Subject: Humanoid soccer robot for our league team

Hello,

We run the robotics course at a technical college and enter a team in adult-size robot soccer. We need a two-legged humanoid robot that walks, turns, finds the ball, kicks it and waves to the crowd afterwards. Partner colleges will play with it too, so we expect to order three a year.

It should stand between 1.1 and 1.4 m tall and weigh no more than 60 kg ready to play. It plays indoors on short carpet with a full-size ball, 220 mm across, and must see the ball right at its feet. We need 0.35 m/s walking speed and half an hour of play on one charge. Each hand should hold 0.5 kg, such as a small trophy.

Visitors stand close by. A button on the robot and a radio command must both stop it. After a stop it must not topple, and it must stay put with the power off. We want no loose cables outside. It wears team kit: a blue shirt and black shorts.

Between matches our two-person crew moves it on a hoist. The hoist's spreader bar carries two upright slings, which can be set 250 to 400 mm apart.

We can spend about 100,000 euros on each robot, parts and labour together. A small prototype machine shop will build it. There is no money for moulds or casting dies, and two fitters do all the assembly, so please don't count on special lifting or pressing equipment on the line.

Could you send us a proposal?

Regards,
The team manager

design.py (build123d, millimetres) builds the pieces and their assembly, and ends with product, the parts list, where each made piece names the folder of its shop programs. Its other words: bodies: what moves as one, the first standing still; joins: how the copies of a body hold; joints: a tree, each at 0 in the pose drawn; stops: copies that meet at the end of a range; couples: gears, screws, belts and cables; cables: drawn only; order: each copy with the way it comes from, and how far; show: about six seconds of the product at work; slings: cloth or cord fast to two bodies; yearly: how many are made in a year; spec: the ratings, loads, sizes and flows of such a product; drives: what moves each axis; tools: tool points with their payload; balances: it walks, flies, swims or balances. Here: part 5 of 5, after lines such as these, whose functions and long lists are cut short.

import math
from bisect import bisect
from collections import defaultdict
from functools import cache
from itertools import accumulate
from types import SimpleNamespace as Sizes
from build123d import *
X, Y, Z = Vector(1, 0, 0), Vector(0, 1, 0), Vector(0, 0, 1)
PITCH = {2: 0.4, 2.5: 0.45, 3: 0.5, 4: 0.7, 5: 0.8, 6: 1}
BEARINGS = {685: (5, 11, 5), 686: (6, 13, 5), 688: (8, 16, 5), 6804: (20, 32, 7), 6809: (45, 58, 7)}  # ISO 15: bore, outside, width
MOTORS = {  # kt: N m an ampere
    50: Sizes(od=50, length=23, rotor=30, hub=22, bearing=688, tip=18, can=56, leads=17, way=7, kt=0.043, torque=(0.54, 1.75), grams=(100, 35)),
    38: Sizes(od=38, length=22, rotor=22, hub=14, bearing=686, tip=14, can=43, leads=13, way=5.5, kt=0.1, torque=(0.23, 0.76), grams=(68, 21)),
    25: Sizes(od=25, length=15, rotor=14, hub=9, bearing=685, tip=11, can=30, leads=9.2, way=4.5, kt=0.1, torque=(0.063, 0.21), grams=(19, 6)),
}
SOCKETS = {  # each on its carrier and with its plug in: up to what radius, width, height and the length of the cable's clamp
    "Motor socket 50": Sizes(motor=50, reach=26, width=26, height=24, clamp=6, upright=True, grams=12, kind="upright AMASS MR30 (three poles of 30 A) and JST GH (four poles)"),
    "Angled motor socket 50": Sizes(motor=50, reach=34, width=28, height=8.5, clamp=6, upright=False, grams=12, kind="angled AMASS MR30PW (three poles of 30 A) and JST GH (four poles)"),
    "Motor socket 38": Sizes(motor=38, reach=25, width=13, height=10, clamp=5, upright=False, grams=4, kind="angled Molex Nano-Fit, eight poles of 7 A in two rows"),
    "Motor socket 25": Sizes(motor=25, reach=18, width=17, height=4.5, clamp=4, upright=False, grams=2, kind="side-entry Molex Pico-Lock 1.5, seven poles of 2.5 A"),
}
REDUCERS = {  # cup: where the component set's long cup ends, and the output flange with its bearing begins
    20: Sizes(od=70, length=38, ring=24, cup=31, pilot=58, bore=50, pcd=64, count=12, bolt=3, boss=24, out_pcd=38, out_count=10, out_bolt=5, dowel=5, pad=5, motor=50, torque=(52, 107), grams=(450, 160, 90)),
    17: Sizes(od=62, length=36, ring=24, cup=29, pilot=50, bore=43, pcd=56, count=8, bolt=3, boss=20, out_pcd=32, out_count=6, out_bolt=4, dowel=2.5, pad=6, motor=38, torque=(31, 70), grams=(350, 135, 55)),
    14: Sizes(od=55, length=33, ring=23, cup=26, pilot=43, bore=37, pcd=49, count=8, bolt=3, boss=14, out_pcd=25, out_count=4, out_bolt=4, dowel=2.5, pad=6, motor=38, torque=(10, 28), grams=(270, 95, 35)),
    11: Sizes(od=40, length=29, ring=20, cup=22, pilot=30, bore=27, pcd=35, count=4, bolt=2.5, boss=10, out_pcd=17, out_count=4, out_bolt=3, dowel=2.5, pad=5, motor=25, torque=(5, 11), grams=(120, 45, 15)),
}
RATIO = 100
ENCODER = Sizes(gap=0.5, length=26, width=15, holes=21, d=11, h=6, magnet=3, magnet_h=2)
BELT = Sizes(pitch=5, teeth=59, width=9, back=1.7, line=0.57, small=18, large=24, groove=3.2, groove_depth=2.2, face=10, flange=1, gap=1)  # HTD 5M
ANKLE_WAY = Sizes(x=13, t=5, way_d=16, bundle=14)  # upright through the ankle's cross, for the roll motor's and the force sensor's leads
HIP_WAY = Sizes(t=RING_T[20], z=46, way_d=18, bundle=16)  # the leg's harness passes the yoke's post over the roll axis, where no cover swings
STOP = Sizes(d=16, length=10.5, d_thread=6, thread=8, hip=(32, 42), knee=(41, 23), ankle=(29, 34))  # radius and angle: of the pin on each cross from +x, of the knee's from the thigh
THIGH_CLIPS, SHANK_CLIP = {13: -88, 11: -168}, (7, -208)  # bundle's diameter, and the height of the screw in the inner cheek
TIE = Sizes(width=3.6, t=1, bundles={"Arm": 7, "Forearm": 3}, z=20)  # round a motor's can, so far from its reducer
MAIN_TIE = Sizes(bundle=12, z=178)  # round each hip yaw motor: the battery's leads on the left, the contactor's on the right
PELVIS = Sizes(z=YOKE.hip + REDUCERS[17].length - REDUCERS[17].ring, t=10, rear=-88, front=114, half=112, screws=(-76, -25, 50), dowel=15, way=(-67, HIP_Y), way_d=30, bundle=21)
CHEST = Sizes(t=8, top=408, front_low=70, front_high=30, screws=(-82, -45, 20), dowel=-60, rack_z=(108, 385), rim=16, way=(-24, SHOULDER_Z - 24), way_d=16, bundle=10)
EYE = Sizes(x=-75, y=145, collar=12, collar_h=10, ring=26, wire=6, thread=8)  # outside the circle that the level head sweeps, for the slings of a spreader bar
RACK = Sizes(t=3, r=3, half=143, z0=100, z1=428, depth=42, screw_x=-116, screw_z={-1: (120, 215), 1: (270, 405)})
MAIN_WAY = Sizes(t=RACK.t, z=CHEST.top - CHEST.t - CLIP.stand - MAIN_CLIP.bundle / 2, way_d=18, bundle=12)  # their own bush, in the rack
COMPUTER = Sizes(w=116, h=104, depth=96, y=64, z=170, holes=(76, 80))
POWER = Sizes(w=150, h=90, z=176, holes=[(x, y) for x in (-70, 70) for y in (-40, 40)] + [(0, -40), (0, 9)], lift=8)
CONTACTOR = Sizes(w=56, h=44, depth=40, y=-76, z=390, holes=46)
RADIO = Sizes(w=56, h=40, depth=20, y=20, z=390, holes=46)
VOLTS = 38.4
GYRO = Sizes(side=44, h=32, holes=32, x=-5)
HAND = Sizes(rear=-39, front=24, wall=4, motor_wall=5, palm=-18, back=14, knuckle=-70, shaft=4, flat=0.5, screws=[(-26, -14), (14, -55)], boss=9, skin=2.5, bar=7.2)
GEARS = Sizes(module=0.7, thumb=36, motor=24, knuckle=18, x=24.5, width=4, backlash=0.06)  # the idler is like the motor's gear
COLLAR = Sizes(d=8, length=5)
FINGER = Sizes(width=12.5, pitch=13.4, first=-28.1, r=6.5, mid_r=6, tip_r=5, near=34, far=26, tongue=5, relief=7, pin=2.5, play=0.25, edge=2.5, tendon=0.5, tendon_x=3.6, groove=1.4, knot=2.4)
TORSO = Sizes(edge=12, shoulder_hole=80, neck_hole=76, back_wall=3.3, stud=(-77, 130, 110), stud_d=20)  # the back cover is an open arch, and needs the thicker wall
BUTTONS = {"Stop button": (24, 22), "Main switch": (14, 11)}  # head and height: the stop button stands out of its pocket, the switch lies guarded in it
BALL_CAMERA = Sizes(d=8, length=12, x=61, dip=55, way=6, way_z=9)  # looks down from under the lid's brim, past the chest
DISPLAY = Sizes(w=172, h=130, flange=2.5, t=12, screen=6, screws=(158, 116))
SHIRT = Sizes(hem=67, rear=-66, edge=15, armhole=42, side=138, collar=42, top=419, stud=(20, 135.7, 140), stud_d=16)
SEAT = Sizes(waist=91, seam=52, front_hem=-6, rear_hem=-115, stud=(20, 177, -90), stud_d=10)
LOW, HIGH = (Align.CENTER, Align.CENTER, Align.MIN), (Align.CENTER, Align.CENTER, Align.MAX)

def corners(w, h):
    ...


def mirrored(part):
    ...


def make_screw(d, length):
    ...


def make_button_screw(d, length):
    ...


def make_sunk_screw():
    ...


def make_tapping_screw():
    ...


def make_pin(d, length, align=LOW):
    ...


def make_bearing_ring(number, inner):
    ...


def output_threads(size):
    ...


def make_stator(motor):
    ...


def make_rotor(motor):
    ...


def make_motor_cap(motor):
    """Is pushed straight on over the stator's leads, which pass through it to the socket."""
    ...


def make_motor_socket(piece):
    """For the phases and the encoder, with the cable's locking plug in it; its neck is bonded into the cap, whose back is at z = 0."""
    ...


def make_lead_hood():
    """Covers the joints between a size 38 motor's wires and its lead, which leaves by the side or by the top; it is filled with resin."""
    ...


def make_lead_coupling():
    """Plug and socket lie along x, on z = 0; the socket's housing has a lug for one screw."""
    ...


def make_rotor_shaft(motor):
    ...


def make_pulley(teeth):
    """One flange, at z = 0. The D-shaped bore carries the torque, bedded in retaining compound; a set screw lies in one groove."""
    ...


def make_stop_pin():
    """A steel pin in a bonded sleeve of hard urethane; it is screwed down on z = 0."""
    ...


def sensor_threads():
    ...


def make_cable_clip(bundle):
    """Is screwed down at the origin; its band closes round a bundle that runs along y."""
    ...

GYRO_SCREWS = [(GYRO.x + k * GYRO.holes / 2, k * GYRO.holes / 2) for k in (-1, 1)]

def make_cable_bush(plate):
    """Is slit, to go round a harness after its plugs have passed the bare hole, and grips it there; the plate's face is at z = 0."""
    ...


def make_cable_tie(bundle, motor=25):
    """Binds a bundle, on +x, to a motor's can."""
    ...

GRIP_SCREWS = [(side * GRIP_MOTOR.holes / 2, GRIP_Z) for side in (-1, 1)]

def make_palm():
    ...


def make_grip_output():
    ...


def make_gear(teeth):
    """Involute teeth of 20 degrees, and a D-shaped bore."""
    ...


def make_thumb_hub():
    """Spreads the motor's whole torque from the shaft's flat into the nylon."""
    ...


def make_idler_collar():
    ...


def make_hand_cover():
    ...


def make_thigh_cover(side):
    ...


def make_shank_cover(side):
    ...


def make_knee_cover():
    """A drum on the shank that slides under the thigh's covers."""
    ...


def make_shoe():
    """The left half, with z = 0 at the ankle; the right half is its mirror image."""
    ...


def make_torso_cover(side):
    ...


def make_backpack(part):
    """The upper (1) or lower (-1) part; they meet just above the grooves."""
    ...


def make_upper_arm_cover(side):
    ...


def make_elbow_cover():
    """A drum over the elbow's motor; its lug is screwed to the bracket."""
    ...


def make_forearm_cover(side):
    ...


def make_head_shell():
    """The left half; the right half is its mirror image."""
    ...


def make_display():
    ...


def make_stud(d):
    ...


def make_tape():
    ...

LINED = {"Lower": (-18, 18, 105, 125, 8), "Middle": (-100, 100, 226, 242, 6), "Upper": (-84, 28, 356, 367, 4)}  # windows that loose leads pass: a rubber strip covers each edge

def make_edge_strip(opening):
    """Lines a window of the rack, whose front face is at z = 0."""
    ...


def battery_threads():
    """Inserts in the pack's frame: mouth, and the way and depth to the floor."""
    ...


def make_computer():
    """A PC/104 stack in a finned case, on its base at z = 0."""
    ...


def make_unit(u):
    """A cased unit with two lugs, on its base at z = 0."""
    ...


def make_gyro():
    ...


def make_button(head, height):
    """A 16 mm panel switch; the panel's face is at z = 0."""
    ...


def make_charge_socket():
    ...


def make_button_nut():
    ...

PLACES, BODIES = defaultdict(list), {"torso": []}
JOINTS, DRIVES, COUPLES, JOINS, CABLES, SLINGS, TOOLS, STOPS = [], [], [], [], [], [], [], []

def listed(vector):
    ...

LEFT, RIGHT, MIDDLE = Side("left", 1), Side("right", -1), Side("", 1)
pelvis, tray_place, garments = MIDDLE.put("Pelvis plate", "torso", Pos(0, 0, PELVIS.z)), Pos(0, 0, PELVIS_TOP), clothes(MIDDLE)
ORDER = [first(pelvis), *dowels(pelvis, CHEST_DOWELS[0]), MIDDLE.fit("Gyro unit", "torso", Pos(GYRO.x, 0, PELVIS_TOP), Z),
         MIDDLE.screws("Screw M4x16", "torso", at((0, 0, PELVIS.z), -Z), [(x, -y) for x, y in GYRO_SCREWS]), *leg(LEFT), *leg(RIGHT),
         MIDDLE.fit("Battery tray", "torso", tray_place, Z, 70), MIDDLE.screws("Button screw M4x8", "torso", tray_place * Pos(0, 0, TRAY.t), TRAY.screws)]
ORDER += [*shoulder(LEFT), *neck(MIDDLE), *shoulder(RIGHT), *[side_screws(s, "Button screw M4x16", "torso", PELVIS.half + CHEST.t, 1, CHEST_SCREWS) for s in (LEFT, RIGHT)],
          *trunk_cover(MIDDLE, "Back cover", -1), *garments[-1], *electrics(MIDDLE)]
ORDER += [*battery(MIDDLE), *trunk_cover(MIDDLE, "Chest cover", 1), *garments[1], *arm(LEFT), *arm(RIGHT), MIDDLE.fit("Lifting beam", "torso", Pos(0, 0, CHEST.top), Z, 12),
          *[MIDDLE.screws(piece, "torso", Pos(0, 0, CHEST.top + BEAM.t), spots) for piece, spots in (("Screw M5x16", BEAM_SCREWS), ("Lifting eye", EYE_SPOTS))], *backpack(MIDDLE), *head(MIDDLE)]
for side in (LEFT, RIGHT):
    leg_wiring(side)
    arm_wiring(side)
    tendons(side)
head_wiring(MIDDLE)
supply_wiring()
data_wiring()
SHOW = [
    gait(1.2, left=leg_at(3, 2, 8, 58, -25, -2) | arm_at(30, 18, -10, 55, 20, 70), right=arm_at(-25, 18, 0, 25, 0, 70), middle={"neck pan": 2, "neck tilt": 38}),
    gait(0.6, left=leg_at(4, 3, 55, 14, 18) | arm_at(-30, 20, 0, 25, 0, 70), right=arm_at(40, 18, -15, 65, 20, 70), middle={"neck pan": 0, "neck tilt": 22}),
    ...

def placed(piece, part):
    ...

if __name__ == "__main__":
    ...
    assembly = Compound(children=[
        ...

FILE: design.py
        *placed("Rotor shaft 50", make_rotor_shaft(50)),  # Rotor shaft 50
        *placed("Motor cap 50", make_motor_cap(50)),  # Motor cap 50
        *placed("Stator 38", make_stator(38)),  # Stator 38
        *placed("Rotor 38", make_rotor(38)),  # Rotor 38
        *placed("Rotor shaft 38", make_rotor_shaft(38)),  # Rotor shaft 38
        *placed("Motor cap 38", make_motor_cap(38)),  # Motor cap 38
        *placed("Stator 25", make_stator(25)),  # Stator 25
        *placed("Rotor 25", make_rotor(25)),  # Rotor 25
        *placed("Rotor shaft 25", make_rotor_shaft(25)),  # Rotor shaft 25
        *placed("Motor cap 25", make_motor_cap(25)),  # Motor cap 25
        *placed("Bearing 685 inner ring", make_bearing_ring(685, True)),  # Bearing 685 inner ring
        *placed("Bearing 685 outer ring", make_bearing_ring(685, False)),  # Bearing 685 outer ring
        *placed("Bearing 686 inner ring", make_bearing_ring(686, True)),  # Bearing 686 inner ring
        *placed("Bearing 686 outer ring", make_bearing_ring(686, False)),  # Bearing 686 outer ring
        *placed("Bearing 688 inner ring", make_bearing_ring(688, True)),  # Bearing 688 inner ring
        *placed("Bearing 688 outer ring", make_bearing_ring(688, False)),  # Bearing 688 outer ring
        *placed("Bearing 6804 inner ring", make_bearing_ring(6804, True)),  # Bearing 6804 inner ring
        *placed("Bearing 6804 outer ring", make_bearing_ring(6804, False)),  # Bearing 6804 outer ring
        *placed("Bearing 6809 inner ring", make_bearing_ring(6809, True)),  # Bearing 6809 inner ring
        *placed("Bearing 6809 outer ring", make_bearing_ring(6809, False)),  # Bearing 6809 outer ring
        *placed("Encoder magnet", make_pin(ENCODER.magnet, ENCODER.magnet_h)),  # Encoder magnet
        *placed("Large pulley", make_pulley(BELT.large)),  # Large pulley
        *placed("Small pulley", make_pulley(BELT.small)),  # Small pulley
        *placed("Grip motor shaft", make_grip_output()),  # Grip motor shaft
        *placed("Thumb gear", make_gear(GEARS.thumb)),  # Thumb gear
        *placed("Grip gear", make_gear(GEARS.motor)),  # Grip gear
        *placed("Idler collar", make_idler_collar()),  # Idler collar
        *placed("Knuckle gear", make_gear(GEARS.knuckle)),  # Knuckle gear
        *placed("Left thigh outer cover", make_thigh_cover(1)),  # Left thigh outer cover
        *placed("Right thigh outer cover", mirrored(make_thigh_cover(1))),  # Right thigh outer cover
        *placed("Left thigh inner cover", make_thigh_cover(-1)),  # Left thigh inner cover
        *placed("Right thigh inner cover", mirrored(make_thigh_cover(-1))),  # Right thigh inner cover
        *placed("Left shank outer cover", make_shank_cover(1)),  # Left shank outer cover
        *placed("Right shank outer cover", mirrored(make_shank_cover(1))),  # Right shank outer cover
        *placed("Left shank inner cover", make_shank_cover(-1)),  # Left shank inner cover
        *placed("Right shank inner cover", mirrored(make_shank_cover(-1))),  # Right shank inner cover
        *placed("Left forearm outer cover", make_forearm_cover(1)),  # Left forearm outer cover
        *placed("Right forearm outer cover", mirrored(make_forearm_cover(1))),  # Right forearm outer cover
        *placed("Left forearm inner cover", make_forearm_cover(-1)),  # Left forearm inner cover
        *placed("Right forearm inner cover", mirrored(make_forearm_cover(-1))),  # Right forearm inner cover
        *placed("Left knee cover", make_knee_cover()),  # Left knee cover
        *placed("Right knee cover", mirrored(make_knee_cover())),  # Right knee cover
        *placed("Left shoe half", make_shoe()),  # Left shoe half
        *placed("Right shoe half", mirrored(make_shoe())),  # Right shoe half
        *placed("Left elbow cover", make_elbow_cover()),  # Left elbow cover
        *placed("Right elbow cover", mirrored(make_elbow_cover())),  # Right elbow cover
        *placed("Left palm", make_palm()),  # Left palm
        *placed("Right palm", mirrored(make_palm())),  # Right palm
        *placed("Left hand cover", make_hand_cover()),  # Left hand cover
        *placed("Right hand cover", mirrored(make_hand_cover())),  # Right hand cover
        *placed("Left head shell", make_head_shell()),  # Left head shell
        *placed("Right head shell", mirrored(make_head_shell())),  # Right head shell
        *placed("Upper arm front cover", make_upper_arm_cover(1)),  # Upper arm front cover
        *placed("Upper arm rear cover", make_upper_arm_cover(-1)),  # Upper arm rear cover
        *placed("Chest cover", make_torso_cover(1)),  # Chest cover
        *placed("Back cover", make_torso_cover(-1)),  # Back cover
        *placed("Backpack upper shell", make_backpack(1)),  # Backpack upper shell
        *placed("Backpack lower shell", make_backpack(-1)),  # Backpack lower shell
        *placed("Face display", make_display()),  # Face display
        *placed("Gait computer", make_computer()),  # Gait computer
        *placed("Vision computer", make_computer()),  # Vision computer
        *placed("Contactor", make_unit(CONTACTOR)),  # Contactor
        *placed("Radio", make_unit(RADIO)),  # Radio
        *placed("Gyro unit", make_gyro()),  # Gyro unit
        *placed("Stop button", make_button(*BUTTONS["Stop button"])),  # Stop button
        *placed("Main switch", make_button(*BUTTONS["Main switch"])),  # Main switch
        *placed("Charge socket", make_charge_socket()),  # Charge socket
        *placed("Switch nut", make_button_nut()),  # Switch nut
        *placed("Tapping screw", make_tapping_screw()),  # Tapping screw
        *placed("Set screw M3x6", make_pin(3, 6, HIGH)),  # Set screw M3x6
        *placed("Pin 2.5x12", make_pin(FINGER.pin, 12)),  # Pin 2.5x12
        *placed("Pin 4x16", make_pin(4, 16)),  # Pin 4x16
        *placed("Arm cable bush", make_cable_bush(CHEST)),  # Arm cable bush
        *placed("Leg cable bush", make_cable_bush(PELVIS)),  # Leg cable bush
        *placed("Hip cable bush", make_cable_bush(HIP_WAY)),  # Hip cable bush
        *placed("Ankle cable bush", make_cable_bush(ANKLE_WAY)),  # Ankle cable bush
        *placed("Rack cable bush", make_cable_bush(MAIN_WAY)),  # Rack cable bush
        *placed("Lower edge strip", make_edge_strip(LINED["Lower"])),  # Lower edge strip
        *placed("Middle edge strip", make_edge_strip(LINED["Middle"])),  # Middle edge strip
        *placed("Upper edge strip", make_edge_strip(LINED["Upper"])),  # Upper edge strip
        *placed("Supply cable tie", make_cable_tie(MAIN_TIE.bundle, 38)),  # Supply cable tie
        *placed("Cable clip 13", make_cable_clip(13)),  # Cable clip 13
        *placed("Cable clip 11", make_cable_clip(11)),  # Cable clip 11
        *placed("Cable clip 7", make_cable_clip(7)),  # Cable clip 7
        *placed("Arm cable tie", make_cable_tie(TIE.bundles["Arm"])),  # Arm cable tie
        *placed("Forearm cable tie", make_cable_tie(TIE.bundles["Forearm"])),  # Forearm cable tie
        *placed("Shorts pad", make_tape()),  # Shorts pad
        *placed("Shirt pad", make_tape()),  # Shirt pad
        *placed("Thumb hub", make_thumb_hub()),  # Thumb hub
        *placed("Shirt stud", make_stud(SHIRT.stud_d)),  # Shirt stud
        *placed("Waist stud", make_stud(TORSO.stud_d)),  # Waist stud
        *placed("Shorts stud", make_stud(SEAT.stud_d)),  # Shorts stud
        *placed("Motor socket 50", make_motor_socket("Motor socket 50")),  # Motor socket 50
        *placed("Angled motor socket 50", make_motor_socket("Angled motor socket 50")),  # Angled motor socket 50
        *placed("Motor socket 38", make_motor_socket("Motor socket 38")),  # Motor socket 38
        *placed("Motor socket 25", make_motor_socket("Motor socket 25")),  # Motor socket 25
        *placed("Lead hood", make_lead_hood()),  # Lead hood
        *placed("Lead coupling", make_lead_coupling()),  # Lead coupling
        *placed("Stop pin", make_stop_pin()),  # Stop pin
        *placed("Sunk screw M2x6", make_sunk_screw()),  # Sunk screw M2x6
        *placed("Button screw M3x12", make_button_screw(3, 12)),  # Button screw M3x12
        *placed("Button screw M3x6", make_button_screw(3, 6)),  # Button screw M3x6
        *placed("Button screw M3x8", make_button_screw(3, 8)),  # Button screw M3x8
        *placed("Button screw M4x12", make_button_screw(4, 12)),  # Button screw M4x12
        *placed("Button screw M4x16", make_button_screw(4, 16)),  # Button screw M4x16
        *placed("Button screw M4x8", make_button_screw(4, 8)),  # Button screw M4x8
        *placed("Button screw M5x12", make_button_screw(5, 12)),  # Button screw M5x12
        *placed("Screw M2.5x30", make_screw(2.5, 30)),  # Screw M2.5x30
        *placed("Screw M2x6", make_screw(2, 6)),  # Screw M2x6
        *placed("Screw M3x10", make_screw(3, 10)),  # Screw M3x10
        *placed("Screw M3x30", make_screw(3, 30)),  # Screw M3x30
        *placed("Screw M3x35", make_screw(3, 35)),  # Screw M3x35
        *placed("Screw M4x10", make_screw(4, 10)),  # Screw M4x10
        *placed("Screw M4x12", make_screw(4, 12)),  # Screw M4x12
        *placed("Screw M4x16", make_screw(4, 16)),  # Screw M4x16
        *placed("Screw M4x60", make_screw(4, 60)),  # Screw M4x60
        *placed("Screw M5x12", make_screw(5, 12)),  # Screw M5x12
        *placed("Screw M5x16", make_screw(5, 16)),  # Screw M5x16
    ])

WHITE, BLUE, GREY, BLACK, OLIVE = "#e4e3d6 paint", "#27439b paint", "#62645e paint", "#17181a paint", "#a39a52 plastic"
JERSEY, TWILL = "#2a35a6 fabric", "#141516 fabric"


def made(material, finish, *names, **more):
    return {name: {"folder": name.lower().replace(" ", "_"), "material": material, "finish": finish, **more} for name in names}


def both(*names):
    return [f"{side} {name}" for name in names for side in ("Left", "Right")]


def bought(name, finish, material, grams, threads=()):
    """threads: diameter, mouth, and the way and depth to the floor."""
    holes = [{"male": False, "d": d, "pitch": PITCH[d], "from": listed(Vector(mouth)), "to": listed(Vector(mouth) + deep)} for d, mouth, deep in threads]
    return {"bought": name, "finish": finish, "material": material, "grams": grams, **({"threads": holes} if holes else {})}


def thread(male, d, pitch, z0, z1):
    return {"male": male, "d": d, "pitch": pitch, "from": [0, 0, z0], "to": [0, 0, z1]}


PIECES = {
    **made("aluminium 7075-T6", "aluminium", "Pelvis plate", "Chest side", "Neck plate", "Hip mount", "Hip yoke", "Hip cheek", "Hip cross", "Thigh outer cheek", "Thigh inner cheek",
           "Thigh web", "Shank frame", "Shank outer cheek", "Shank inner cheek", "Ankle cross", "Ankle yoke", "Ankle cheek", "Foot plate", "Shoulder bracket", "Arm bracket",
           "Elbow bracket", "Forearm bracket", "Head frame", "Large pulley", "Small pulley", "Trunnion", "Yaw shaft", "Lifting beam"),
    **made("aluminium 7075-T6", "black anodised aluminium", "Neck bracket"),
    **made("stainless steel 303", "stainless steel", "Pulley shaft", "Knuckle shaft", *[f"Rotor shaft {n}" for n in MOTORS]),
    **made("brass C360", "brass", "Thumb gear", "Grip gear", "Knuckle gear", "Thumb hub"),
    **made("aluminium 5052-H32", "aluminium", "Rack", "Battery tray", "Battery strap", "Card retainer"),
    **made("rubber", "black rubber", "Heel pad", "Toe pad"),
    **made("foam", "black rubber", "Heel cushion", "Toe cushion"),  # microcellular polyurethane of about 0.6 MPa: a heel gives 1 mm under 700 N
    **made("FR4", "green plastic", "Driver board", "Power board"),
    **made("PA12", WHITE, "Chest cover", "Back cover", "Upper arm front cover", "Upper arm rear cover", "Rear ankle cap", "Front ankle cap",
           *both("thigh outer cover", "thigh inner cover", "knee cover", "elbow cover", "forearm outer cover", "forearm inner cover", "hand cover")),
    **made("PA12", "#c9c7bd paint", "Head lid", *both("head shell")),
    **made("PA12", BLUE, *both("shank outer cover", "shank inner cover")),
    **made("PA12", GREY, "Backpack upper shell", "Backpack lower shell"),
    **made("PA12", BLACK, "Face bezel", *both("shoe half")),
    **made("PA12", OLIVE, "Finger", "Fingertip", "Thumb", *both("palm")),
    **made("PA12", "white plastic", "Card guide", "Lead hood"),
    **made("fabric", JERSEY, "Shirt front", "Shirt back", *both("sleeve panel")),
    **made("fabric", "white fabric", *both("cuff")),
    **made("fabric", TWILL, "Shorts seat front", "Shorts seat back", "Shorts leg front", "Shorts leg back"),
    "Belt": bought(f"toothed belt HTD {BELT.teeth * BELT.pitch}-{BELT.pitch}M-{BELT.width}", "black rubber", "rubber", 10),
    "Force sensor": bought("six-axis force sensor 64 x 22, 1500 N, 100 Nm, 12 V 1 W", "steel", "aluminium", 220, [(d, mouth, Z * -depth) for d, mouth, depth in sensor_threads()]),
    **{piece: bought("brushless gear motor 22 mm, 10 W, 1.5 Nm peak, with batteryless multi-turn absolute encoder", "steel", "steel", grams, threads) for piece, grams, threads in
       (("Grip motor", 95, [(2, (0, y, 0), Z * -4) for y, _ in GRIP_SCREWS]), ("Grip motor shaft", 1, []))},
    "Battery": bought("NiMH battery pack 38.4 V 10 Ah with 60 A fuse, thermistor and plug", "dark grey plastic", "plastic", 7500, [(4, *insert) for insert in battery_threads()]),
    **{f"{job} computer": bought("PC/104 computer in a finned case, with Ethernet and terminated CAN ports, 12 V 20 W", "black anodised aluminium", "aluminium", 1200, [(4, (*s, 0), Z * 9) for s in corners(*COMPUTER.holes)]) for job in ("Gait", "Vision")},
    "Gyro unit": bought("inertial unit, three gyros and three accelerometers, 12 V 2 W", "gold anodised aluminium", "aluminium", 120, [(4, (x - GYRO.x, y, 0), Z * 8) for x, y in GYRO_SCREWS]),
    "Contactor": bought("DC contactor 48 V 100 A, coil 12 V 2 W", "black plastic", "plastic", 180),
    "Radio": bought("wireless LAN bridge with radio stop relay, 12 V 3 W", "grey plastic", "plastic", 50),
    "Face display": bought(f"colour LCD module {DISPLAY.w} x {DISPLAY.h} with a shaped cover glass, 12 V 5 W", "#e59ad6 plastic", "plastic", 330),
    "Camera": bought("colour camera with M12 lens, 12 V 1 W", "black plastic", "plastic", 18),
    "Ball camera": bought(f"colour camera {BALL_CAMERA.d} x {BALL_CAMERA.length} with wide-angle lens, 5 V 0.5 W", "black plastic", "plastic", 2),
    "Encoder": bought("batteryless multi-turn absolute kit encoder with thermistor input, RS-485, 5 V 0.3 W", "black plastic", "plastic", 4),
    "Fan": bought("fan 60 x 15, 12 V 1.5 W", "black plastic", "plastic", 35),
    "Stop button": {**bought("latching mushroom stop button 16 mm, 24 V 3 A", "#4a1512 plastic", "plastic", 18), "threads": [thread(True, 16, 1, 0, -12)]},
    "Main switch": {**bought("latching two-pole push switch 16 mm, 48 V 5 A", "black plastic", "plastic", 16), "threads": [thread(True, 16, 1, 0, -12)]},
    "Charge socket": {**bought("keyed panel socket 16 mm, four poles, 60 V 7 A", "black plastic", "plastic", 10), "threads": [thread(True, 16, 1, 0, -12)]},
    "Switch nut": {**bought("ring nut M16 x 1", "steel", "brass", 4), "threads": [thread(False, 16, 1, 0, 4)]},
    "Lifting eye": {**bought("lifting eye M5 with collar", "blackened steel", "steel", 28), "threads": [thread(True, 5, PITCH[5], 0, -EYE.thread)]},
    "Stop pin": {**bought(f"stop pin {STOP.d} x {STOP.length} with urethane sleeve 95 Shore A, M{STOP.d_thread} x {STOP.thread}", "black rubber", "steel", 9), "threads": [thread(True, STOP.d_thread, PITCH[STOP.d_thread], 0, -STOP.thread)]},
    "Idler collar": bought(f"spacer ring {HAND.shaft} x {COLLAR.d} x {COLLAR.length}", "brass", "brass", 1.6),
    "Lead coupling": bought("keyed wire-to-wire plug and socket, Molex Nano-Fit, eight poles of 7 A, in a holder with a lug", "black plastic", "plastic", 5),
    "Board spacer": {**bought("hexagon spacer M3 x 8, male and female", "brass", "brass", 1.3), "threads": [thread(True, 3, PITCH[3], 0, -RACK.t), thread(False, 3, PITCH[3], POWER.lift, 2)]},
    **{f"{garment} pad": {"bought": "self-adhesive hook-and-loop pad 24 x 14", "finish": finish, "material": "fabric"} for garment, finish in (("Shirt", JERSEY), ("Shorts", TWILL))},
    **{f"{garment} stud": bought(f"iron-on dome stud {d} mm", "chrome", "brass", grams) for garment, d, grams in (("Shirt", SHIRT.stud_d, 2), ("Shorts", SEAT.stud_d, 1))},
    "Waist stud": bought(f"self-adhesive dome stud {TORSO.stud_d} mm", "chrome", "brass", 3),
    **{f"{limb} cable bush": bought(f"slit rubber cable bush {p.way_d} x {p.t}, bore {p.bundle}", "black rubber", "rubber", grams) for limb, p, grams in (("Arm", CHEST, 1.5), ("Leg", PELVIS, 5), ("Hip", HIP_WAY, 1), ("Ankle", ANKLE_WAY, 0.5), ("Rack", MAIN_WAY, 0.8))},
    **{f"{name} edge strip": {"bought": "self-adhesive rubber edge strip for 3 mm sheet, cut to length", "finish": "black rubber", "material": "rubber"} for name in LINED},
    **{f"Cable clip {d}": bought(f"latching nylon cable clip for a bundle of {d} mm, screw-mounted", "white plastic", "plastic", 1.2) for d in (*THIGH_CLIPS, SHANK_CLIP[0])},
    **{f"{link} cable tie": bought(f"nylon cable tie {TIE.width} x 200", "white plastic", "plastic", 0.5) for link in (*TIE.bundles, "Supply")},
    "Encoder magnet": {"bought": "MAGNET 3x2"}, "Tapping screw": {"bought": "TAPPING 2.9x9.5"}, "Set screw M3x6": {"bought": "ISO4026 M3x6"}, "Sunk screw M2x6": {"bought": "ISO10642 M2x6"},
    "Pin 2.5x12": {"bought": "ISO2338 2.5x12"}, "Pin 4x16": {"bought": "ISO2338 4x16"},
    **{f"Bearing {n} {ring} ring": {"bought": f"BEARING {n}"} for n in BEARINGS if n != 6809 for ring in ("inner", "outer")},
    **{f"Bearing 6809 {ring} ring": bought("deep-groove ball bearing 6809-2RS, 45 x 58 x 7", "steel", "steel", grams) for ring, grams in (("inner", 15), ("outer", 25))},
    # Screws in frames and drives, and the pulleys' set screws, are set with thread locker
    **{name: {"bought": name.replace("Button screw", "ISO7380").replace("Screw", "ISO4762")} for name in PLACES if name.startswith(("Screw", "Button screw"))},
}
# Each reducer is a catalogue long-cup component set with the standard, Oldham-coupled wave generator, cased with its output bearing to order; its teeth and rollers are left out
# The input shaft runs within 0.02 mm of the case's axis, and the coupling takes that up. Its input side is bedded on liquid gasket, and the ball bearings have rubber seals
for size, g in REDUCERS.items():
    unit = f"strain wave reducer size {size}, {RATIO}:1, {g.torque[0]} Nm rated, {g.torque[1]} Nm peak, with Oldham-coupled wave generator, crossed-roller bearing and lip seals"
    for piece, grams, threads in zip(("Reducer case", "Flexspline", "Wave generator"), g.grams, ([], [(d, mouth, Z * -depth) for d, mouth, depth in output_threads(size)], [])):
        PIECES[f"{piece} {size}"] = bought(unit, "steel", "steel", grams, threads)
    PIECES |= made("aluminium 6061-T6", "aluminium", f"Motor housing {size}")
for number, m in MOTORS.items():
    unit = f"frameless brushless motor {m.od} x {m.length}, 38 V, {m.kt} Nm/A, {m.torque[0]} Nm rated, {m.torque[1]} Nm peak, with thermistor"
    PIECES[f"Stator {number}"], PIECES[f"Rotor {number}"] = bought(unit, "copper", "steel", m.grams[0]), bought(unit, "blackened steel", "steel", m.grams[1])
    PIECES |= made("aluminium 6061-T6", "aluminium", f"Motor cap {number}")

for piece, k in SOCKETS.items():
    PIECES[piece] = bought(f"keyed socket and plug, {k.kind}, on a carrier with cable clamp", "black plastic", "plastic", k.grams)

product = {
    "name": "Soccer humanoid", "yearly": 3, "balances": True,
    "pieces": PIECES, "bodies": BODIES, "joins": JOINS, "joints": JOINTS, "stops": STOPS, "couples": COUPLES, "drives": DRIVES, "tools": TOOLS, "slings": SLINGS, "order": ORDER, "show": SHOW,
    # Drive rail, 38.4 V, 20 A walking and 60 A peak: battery and its fuse, power board, contactor, power board again, and a fuse and a feed to each of 13 driver cards
    # (15 A and 1.5 mm2 to a leg's card, 5 A and 0.75 mm2 to the others). A diode across the contactor lets braking current back into the battery while it is open.
    # Logic: battery, 5 A fuse, main switch; and from the drive rail too, by a fuse and a diode, so that it lives as long as the contactor is closed. 38.4 V 0.5 A goes along the bus to the cards,
    # which make their own 12, 5 and 3.3 V from it or from their feed, and 1.8 A to two converters of 12 V 2.6 A: one for the gait computer, the radio and the stop loop, one for the vision computer and the fans.
    # Stop loop: the main switch's second pole, the stop button, the radio's stop relay and the gait computer's watchdog contact in series give RUN. It precharges the drive rail through 22 ohm, and a second later closes the contactor.
    # When RUN falls, the precharge ends at once, the cards bring their axes to rest and lower the robot onto its stops in SQUAT, and after 3 s each of two comparator timers in series opens the contactor's coil (170 mA).
    # The gait computer reads the point between the timers' switches before each start, and does not start if one of them has failed shut.
    # There are no brakes: a card without supply or command shorts its windings, which slows a knee to 30 degrees a second. Its gate drivers keep a charge for 5 s of that, and a turning motor renews it.
    # The robot is switched off squatting on its stops, where the friction of the roll reducers keeps it from swaying, or hanging by its lifting eyes.
    # Each card drives two motors (size 50: 13 A rated, 25 A peak; size 38: 7 A peak in the legs; 4 A in arms and neck), and feeds and reads their encoders at 5 V, by one cable a motor (the ankle roll's has a coupling in the shank). From the middle card outward:
    # neck pan and tilt; grip and wrist; elbow and arm twist; shoulder roll and pitch; ankle roll and knee; ankle pitch and hip roll; hip pitch and yaw.
    # The encoders are absolute over many turns: each joint is zeroed once, in a jig. They also report the windings' thermistors, and a card cuts its current back from 90 C.
    # The gait computer commands the cards over CAN, terminated in it and on the power board; it feeds and reads the gyro unit and both force sensors, the vision computer the three cameras and the face.
    # Charging, 5 A: the socket in the backpack's left side, a fuse and an ideal diode (4 milliohm, 0.1 W) on the power board, battery; the charger reads the pack's thermistor through the same socket.
    "cables": CABLES,
    "spec": {"grams": 50000, "volts": VOLTS, "run_hours": 0.5},
}
